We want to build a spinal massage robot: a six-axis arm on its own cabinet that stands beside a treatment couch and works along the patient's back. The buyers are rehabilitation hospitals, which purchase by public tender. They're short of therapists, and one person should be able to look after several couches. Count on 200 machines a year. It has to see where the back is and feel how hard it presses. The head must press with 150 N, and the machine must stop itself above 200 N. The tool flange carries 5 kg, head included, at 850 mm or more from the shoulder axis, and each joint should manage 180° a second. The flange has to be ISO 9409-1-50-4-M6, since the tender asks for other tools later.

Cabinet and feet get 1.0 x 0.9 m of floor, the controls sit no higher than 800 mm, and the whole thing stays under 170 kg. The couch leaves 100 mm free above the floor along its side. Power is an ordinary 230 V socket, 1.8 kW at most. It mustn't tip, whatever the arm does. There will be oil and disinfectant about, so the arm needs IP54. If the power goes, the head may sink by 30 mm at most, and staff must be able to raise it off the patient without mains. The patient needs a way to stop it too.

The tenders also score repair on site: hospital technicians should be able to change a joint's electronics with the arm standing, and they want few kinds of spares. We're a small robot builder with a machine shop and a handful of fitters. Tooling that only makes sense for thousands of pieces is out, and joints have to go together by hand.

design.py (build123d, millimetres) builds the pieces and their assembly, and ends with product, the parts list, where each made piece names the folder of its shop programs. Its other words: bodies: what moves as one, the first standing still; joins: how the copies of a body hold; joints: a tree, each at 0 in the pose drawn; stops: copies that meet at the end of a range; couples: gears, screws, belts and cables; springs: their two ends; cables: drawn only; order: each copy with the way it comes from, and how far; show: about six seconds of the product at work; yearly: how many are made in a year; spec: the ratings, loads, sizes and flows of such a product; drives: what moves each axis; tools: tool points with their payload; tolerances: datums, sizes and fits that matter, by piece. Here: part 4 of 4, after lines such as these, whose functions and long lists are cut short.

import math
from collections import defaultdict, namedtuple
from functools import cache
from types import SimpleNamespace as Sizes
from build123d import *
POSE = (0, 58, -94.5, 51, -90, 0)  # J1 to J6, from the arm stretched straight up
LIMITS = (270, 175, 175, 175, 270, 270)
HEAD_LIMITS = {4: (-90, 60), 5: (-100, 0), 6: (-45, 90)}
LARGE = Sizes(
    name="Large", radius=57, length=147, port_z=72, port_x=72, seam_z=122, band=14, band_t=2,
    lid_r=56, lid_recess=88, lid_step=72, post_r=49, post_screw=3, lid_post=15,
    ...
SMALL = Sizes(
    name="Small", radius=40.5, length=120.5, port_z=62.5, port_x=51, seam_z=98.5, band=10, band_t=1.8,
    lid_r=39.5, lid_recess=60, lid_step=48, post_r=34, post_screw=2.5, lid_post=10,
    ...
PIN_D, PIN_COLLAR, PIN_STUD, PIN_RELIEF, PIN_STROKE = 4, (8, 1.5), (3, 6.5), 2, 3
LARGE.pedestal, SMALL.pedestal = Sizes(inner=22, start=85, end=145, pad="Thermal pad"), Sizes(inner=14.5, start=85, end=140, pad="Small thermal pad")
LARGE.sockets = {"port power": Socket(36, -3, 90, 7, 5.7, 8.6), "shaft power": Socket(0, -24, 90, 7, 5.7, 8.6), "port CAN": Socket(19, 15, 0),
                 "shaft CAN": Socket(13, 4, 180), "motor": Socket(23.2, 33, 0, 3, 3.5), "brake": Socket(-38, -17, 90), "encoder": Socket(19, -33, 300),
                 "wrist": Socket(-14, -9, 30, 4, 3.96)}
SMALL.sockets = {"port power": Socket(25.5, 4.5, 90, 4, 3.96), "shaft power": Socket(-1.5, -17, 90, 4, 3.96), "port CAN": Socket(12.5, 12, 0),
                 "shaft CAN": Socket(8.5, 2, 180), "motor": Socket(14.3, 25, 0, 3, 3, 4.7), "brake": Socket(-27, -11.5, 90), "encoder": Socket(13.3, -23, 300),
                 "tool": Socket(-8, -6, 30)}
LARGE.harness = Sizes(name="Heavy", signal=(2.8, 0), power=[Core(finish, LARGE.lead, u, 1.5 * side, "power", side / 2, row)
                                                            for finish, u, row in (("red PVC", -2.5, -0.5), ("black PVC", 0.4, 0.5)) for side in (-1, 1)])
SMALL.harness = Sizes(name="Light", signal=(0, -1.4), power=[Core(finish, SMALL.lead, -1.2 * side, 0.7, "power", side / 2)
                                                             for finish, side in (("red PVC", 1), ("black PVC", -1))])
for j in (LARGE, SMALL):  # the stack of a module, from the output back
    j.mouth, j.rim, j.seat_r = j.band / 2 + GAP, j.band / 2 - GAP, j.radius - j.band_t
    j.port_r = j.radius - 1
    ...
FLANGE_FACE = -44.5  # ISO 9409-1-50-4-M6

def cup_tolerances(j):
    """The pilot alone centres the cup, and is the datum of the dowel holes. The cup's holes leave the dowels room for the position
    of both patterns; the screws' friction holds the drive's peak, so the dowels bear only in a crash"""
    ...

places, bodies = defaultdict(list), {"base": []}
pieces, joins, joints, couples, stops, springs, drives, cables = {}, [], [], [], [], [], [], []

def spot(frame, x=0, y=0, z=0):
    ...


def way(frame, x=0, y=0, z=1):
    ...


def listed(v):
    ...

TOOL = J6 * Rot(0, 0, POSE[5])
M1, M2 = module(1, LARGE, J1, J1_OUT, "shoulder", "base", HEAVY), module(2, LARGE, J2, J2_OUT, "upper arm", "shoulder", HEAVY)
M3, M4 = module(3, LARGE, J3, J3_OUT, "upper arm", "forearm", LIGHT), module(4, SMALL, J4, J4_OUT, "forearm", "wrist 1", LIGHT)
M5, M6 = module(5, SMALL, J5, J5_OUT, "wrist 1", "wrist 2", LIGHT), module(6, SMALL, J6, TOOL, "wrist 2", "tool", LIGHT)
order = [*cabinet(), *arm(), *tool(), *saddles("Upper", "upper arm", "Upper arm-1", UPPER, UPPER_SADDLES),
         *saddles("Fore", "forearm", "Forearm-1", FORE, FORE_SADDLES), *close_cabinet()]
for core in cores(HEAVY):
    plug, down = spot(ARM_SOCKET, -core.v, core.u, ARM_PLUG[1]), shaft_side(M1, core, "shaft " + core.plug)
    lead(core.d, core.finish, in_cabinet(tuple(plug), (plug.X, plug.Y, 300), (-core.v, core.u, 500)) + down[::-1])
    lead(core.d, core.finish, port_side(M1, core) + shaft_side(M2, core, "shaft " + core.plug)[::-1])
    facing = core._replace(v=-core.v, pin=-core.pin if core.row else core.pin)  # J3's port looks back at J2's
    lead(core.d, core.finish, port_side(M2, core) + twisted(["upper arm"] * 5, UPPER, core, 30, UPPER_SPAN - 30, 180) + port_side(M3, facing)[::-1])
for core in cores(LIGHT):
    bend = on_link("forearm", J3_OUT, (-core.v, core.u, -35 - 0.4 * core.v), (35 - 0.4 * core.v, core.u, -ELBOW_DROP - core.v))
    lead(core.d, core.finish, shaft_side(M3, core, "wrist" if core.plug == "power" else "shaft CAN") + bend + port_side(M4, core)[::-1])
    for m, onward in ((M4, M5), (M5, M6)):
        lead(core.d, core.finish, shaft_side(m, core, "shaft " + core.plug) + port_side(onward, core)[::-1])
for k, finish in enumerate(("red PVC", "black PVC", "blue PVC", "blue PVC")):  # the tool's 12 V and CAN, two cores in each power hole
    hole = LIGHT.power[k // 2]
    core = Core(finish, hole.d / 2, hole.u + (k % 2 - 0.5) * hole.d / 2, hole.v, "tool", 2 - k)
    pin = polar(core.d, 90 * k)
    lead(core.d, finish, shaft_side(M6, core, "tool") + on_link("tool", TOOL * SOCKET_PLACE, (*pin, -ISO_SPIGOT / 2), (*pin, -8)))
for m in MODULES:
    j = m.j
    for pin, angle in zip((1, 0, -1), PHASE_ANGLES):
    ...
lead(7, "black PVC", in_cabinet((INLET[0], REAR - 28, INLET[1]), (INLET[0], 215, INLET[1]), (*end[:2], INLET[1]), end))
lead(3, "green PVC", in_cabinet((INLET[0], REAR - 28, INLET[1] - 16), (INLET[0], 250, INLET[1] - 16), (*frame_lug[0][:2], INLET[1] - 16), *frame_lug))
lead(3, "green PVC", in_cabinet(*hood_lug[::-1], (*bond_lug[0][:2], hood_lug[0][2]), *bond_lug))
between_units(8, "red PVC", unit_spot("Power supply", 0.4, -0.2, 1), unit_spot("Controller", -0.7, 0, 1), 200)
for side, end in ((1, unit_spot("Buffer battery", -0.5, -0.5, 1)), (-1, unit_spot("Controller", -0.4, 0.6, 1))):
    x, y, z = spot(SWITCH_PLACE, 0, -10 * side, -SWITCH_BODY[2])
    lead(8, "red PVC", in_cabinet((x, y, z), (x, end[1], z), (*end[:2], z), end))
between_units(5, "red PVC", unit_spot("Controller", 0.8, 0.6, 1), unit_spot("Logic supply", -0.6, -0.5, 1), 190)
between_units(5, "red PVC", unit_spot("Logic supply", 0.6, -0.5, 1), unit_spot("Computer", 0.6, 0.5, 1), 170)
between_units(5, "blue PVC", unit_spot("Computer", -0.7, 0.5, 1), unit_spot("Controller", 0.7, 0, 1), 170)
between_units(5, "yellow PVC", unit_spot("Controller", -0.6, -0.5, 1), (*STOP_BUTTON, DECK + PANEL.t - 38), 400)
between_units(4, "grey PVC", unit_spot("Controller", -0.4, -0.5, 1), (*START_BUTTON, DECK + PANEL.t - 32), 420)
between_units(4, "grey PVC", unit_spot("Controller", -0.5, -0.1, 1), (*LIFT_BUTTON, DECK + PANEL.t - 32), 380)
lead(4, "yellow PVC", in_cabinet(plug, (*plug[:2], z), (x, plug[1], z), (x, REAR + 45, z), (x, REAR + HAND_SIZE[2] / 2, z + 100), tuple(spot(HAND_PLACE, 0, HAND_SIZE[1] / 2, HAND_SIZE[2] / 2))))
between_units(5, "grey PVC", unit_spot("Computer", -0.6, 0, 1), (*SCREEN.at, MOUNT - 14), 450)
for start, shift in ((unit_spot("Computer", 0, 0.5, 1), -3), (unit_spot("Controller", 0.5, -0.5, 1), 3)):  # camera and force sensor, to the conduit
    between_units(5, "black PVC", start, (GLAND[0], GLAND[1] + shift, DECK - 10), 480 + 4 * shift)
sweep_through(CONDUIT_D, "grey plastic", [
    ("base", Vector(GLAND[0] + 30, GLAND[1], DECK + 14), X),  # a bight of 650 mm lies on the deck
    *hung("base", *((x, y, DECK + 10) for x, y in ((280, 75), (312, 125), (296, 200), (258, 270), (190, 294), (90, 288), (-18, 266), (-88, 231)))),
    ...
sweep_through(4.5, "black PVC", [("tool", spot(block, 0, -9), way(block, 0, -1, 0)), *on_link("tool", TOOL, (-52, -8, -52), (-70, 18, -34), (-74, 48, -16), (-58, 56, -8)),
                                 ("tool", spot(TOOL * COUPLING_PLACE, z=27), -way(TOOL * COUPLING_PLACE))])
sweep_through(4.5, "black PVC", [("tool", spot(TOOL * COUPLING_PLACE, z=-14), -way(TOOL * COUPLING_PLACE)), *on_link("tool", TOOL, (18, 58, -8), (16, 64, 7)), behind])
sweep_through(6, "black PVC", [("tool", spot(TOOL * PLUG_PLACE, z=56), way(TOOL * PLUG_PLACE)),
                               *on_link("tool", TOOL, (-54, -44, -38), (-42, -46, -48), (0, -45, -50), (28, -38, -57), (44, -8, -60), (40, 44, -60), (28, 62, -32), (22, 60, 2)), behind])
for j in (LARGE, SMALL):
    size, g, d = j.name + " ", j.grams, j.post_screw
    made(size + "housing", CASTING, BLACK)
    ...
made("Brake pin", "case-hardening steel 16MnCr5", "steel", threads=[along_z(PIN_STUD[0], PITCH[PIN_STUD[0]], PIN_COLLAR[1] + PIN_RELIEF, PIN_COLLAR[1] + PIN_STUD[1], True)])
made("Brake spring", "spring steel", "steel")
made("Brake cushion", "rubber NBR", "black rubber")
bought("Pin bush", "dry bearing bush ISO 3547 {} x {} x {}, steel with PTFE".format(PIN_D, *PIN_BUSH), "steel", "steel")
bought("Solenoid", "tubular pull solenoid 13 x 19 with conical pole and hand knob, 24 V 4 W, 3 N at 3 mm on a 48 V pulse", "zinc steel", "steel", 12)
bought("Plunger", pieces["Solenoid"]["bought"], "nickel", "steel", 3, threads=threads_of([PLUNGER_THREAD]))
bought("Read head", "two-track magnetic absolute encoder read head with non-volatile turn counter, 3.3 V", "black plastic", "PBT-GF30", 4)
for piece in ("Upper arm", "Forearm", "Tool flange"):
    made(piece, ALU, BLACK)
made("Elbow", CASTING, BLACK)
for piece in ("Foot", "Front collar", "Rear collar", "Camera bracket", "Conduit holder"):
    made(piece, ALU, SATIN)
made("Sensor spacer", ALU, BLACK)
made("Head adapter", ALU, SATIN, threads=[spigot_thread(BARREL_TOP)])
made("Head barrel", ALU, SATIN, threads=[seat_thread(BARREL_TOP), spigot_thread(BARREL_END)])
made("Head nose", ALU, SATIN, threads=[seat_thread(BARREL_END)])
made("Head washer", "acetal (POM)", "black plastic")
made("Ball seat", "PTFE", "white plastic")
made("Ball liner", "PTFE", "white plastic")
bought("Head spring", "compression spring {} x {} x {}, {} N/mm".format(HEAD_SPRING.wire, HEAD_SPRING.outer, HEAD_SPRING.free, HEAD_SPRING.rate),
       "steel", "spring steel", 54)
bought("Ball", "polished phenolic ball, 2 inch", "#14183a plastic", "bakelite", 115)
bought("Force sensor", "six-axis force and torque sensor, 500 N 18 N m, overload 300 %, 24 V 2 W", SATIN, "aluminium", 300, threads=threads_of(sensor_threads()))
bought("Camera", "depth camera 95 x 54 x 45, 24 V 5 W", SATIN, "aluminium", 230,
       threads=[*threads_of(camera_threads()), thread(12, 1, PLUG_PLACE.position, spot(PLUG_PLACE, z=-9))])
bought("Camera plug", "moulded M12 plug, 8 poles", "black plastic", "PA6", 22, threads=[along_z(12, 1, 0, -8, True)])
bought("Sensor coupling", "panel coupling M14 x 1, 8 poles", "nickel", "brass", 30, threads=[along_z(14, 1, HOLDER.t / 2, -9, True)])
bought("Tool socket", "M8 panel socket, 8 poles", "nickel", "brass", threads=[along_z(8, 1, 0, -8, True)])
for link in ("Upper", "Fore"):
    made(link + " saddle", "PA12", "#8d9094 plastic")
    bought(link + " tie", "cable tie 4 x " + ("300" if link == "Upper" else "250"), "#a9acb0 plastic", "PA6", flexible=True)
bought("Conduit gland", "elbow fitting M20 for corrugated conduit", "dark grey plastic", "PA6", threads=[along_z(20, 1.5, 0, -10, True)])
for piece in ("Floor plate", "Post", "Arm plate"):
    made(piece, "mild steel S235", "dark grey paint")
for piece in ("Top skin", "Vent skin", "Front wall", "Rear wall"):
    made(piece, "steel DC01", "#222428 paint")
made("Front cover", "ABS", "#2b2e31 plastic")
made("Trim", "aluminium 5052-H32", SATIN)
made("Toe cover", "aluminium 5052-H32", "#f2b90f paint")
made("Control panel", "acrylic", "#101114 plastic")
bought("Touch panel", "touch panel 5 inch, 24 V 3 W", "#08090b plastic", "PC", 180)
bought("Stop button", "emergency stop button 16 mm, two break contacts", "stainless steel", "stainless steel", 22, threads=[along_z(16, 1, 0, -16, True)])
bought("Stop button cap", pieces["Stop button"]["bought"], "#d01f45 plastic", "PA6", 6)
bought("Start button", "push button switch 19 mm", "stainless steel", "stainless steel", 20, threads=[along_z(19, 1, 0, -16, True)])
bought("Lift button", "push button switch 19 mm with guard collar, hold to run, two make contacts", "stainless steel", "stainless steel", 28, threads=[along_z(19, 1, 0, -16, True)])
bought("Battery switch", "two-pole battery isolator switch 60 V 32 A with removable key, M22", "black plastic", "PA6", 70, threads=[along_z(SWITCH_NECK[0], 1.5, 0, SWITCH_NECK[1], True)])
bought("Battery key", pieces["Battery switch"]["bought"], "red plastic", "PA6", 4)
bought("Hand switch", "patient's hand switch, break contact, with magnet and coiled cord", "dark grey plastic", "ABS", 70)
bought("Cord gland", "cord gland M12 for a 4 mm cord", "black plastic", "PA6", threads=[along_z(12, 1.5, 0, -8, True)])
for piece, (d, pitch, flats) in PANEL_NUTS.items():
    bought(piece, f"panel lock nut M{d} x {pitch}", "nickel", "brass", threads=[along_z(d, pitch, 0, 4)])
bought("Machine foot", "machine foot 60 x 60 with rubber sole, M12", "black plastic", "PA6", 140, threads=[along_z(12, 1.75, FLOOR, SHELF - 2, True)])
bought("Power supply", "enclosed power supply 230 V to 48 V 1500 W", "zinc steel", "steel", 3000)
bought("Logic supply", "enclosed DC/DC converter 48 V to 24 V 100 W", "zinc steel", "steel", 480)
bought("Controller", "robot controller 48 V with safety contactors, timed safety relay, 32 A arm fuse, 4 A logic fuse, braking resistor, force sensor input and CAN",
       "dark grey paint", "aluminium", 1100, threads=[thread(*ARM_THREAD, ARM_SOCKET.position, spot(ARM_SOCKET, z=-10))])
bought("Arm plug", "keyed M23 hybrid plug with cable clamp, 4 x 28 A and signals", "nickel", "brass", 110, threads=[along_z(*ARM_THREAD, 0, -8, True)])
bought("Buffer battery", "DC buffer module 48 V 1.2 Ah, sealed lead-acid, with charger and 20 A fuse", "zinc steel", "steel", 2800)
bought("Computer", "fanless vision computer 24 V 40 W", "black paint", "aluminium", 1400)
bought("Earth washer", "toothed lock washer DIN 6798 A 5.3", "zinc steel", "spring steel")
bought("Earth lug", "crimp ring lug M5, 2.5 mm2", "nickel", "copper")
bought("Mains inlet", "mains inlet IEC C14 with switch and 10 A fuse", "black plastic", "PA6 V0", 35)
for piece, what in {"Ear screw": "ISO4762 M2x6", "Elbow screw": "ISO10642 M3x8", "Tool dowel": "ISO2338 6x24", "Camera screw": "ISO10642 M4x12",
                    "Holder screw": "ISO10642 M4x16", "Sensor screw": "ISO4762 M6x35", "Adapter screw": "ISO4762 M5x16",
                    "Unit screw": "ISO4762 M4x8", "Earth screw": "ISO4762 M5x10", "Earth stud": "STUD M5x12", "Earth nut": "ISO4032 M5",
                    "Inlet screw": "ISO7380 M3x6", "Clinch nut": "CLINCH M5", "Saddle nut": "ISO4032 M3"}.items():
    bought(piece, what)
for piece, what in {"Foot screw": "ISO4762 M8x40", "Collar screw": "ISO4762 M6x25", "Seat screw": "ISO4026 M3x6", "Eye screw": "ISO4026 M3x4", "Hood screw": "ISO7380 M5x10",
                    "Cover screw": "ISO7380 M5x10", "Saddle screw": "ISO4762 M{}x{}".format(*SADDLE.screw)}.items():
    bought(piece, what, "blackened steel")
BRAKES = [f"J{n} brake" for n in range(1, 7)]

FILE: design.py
def posed(*angles):
    allowed = [HEAD_LIMITS.get(n + 1, (-limit, limit)) for n, limit in enumerate(LIMITS)]
    return {f"J{n + 1}": min(max(a, low), high) - POSE[n] for n, (a, (low, high)) in enumerate(zip(angles, allowed))}


product = {
    "name": "Six-axis spinal massage robot",
    "yearly": 200,
    "pieces": pieces,
    "bodies": bodies,
    "joins": joins,
    "joints": joints,
    "couples": couples,
    "stops": stops,
    "springs": springs,
    "drives": drives,
    "tools": [{"on": "Tool flange-1", "at": listed(spot(TOOL, z=FLANGE_FACE)), "payload_kg": 5}],
    "cables": cables,
    "tolerances": {j.name + " output shaft": cup_tolerances(j) for j in (LARGE, SMALL)},
    "order": order,  # the arm's screws, the seat screw and the brake pins go in with thread lock, the head's fine threads with grease
    "show": [{"move": {b: PIN_STROKE for b in BRAKES}, "seconds": 0.3},
             {"move": posed(-13, -17, -80, -7, -90, 0), "seconds": 1.5},
             {"move": posed(-13, -20, -92, -22, -90, 0), "seconds": 0.5},
             {"move": posed(12, -14, -102, -26, -78, 45), "seconds": 0.8},
             {"move": posed(35, -20, -92, -22, -100, 90), "seconds": 0.8},
             {"move": posed(35, -17, -80, -7, -90, 90), "seconds": 0.5},
             {"move": posed(*POSE), "seconds": 1.6},
             {"move": {b: 0 for b in BRAKES}, "seconds": 0.2}],
    "spec": {"grams": 22600 + 2000 + 120500, "volts": 230, "watts": 1800, "mates": [["Tool flange-1", "PCD 50"]],
             "loads": [{"on": "Ball-1", "newtons": 150, "way": listed(way(TOOL))}]},
}
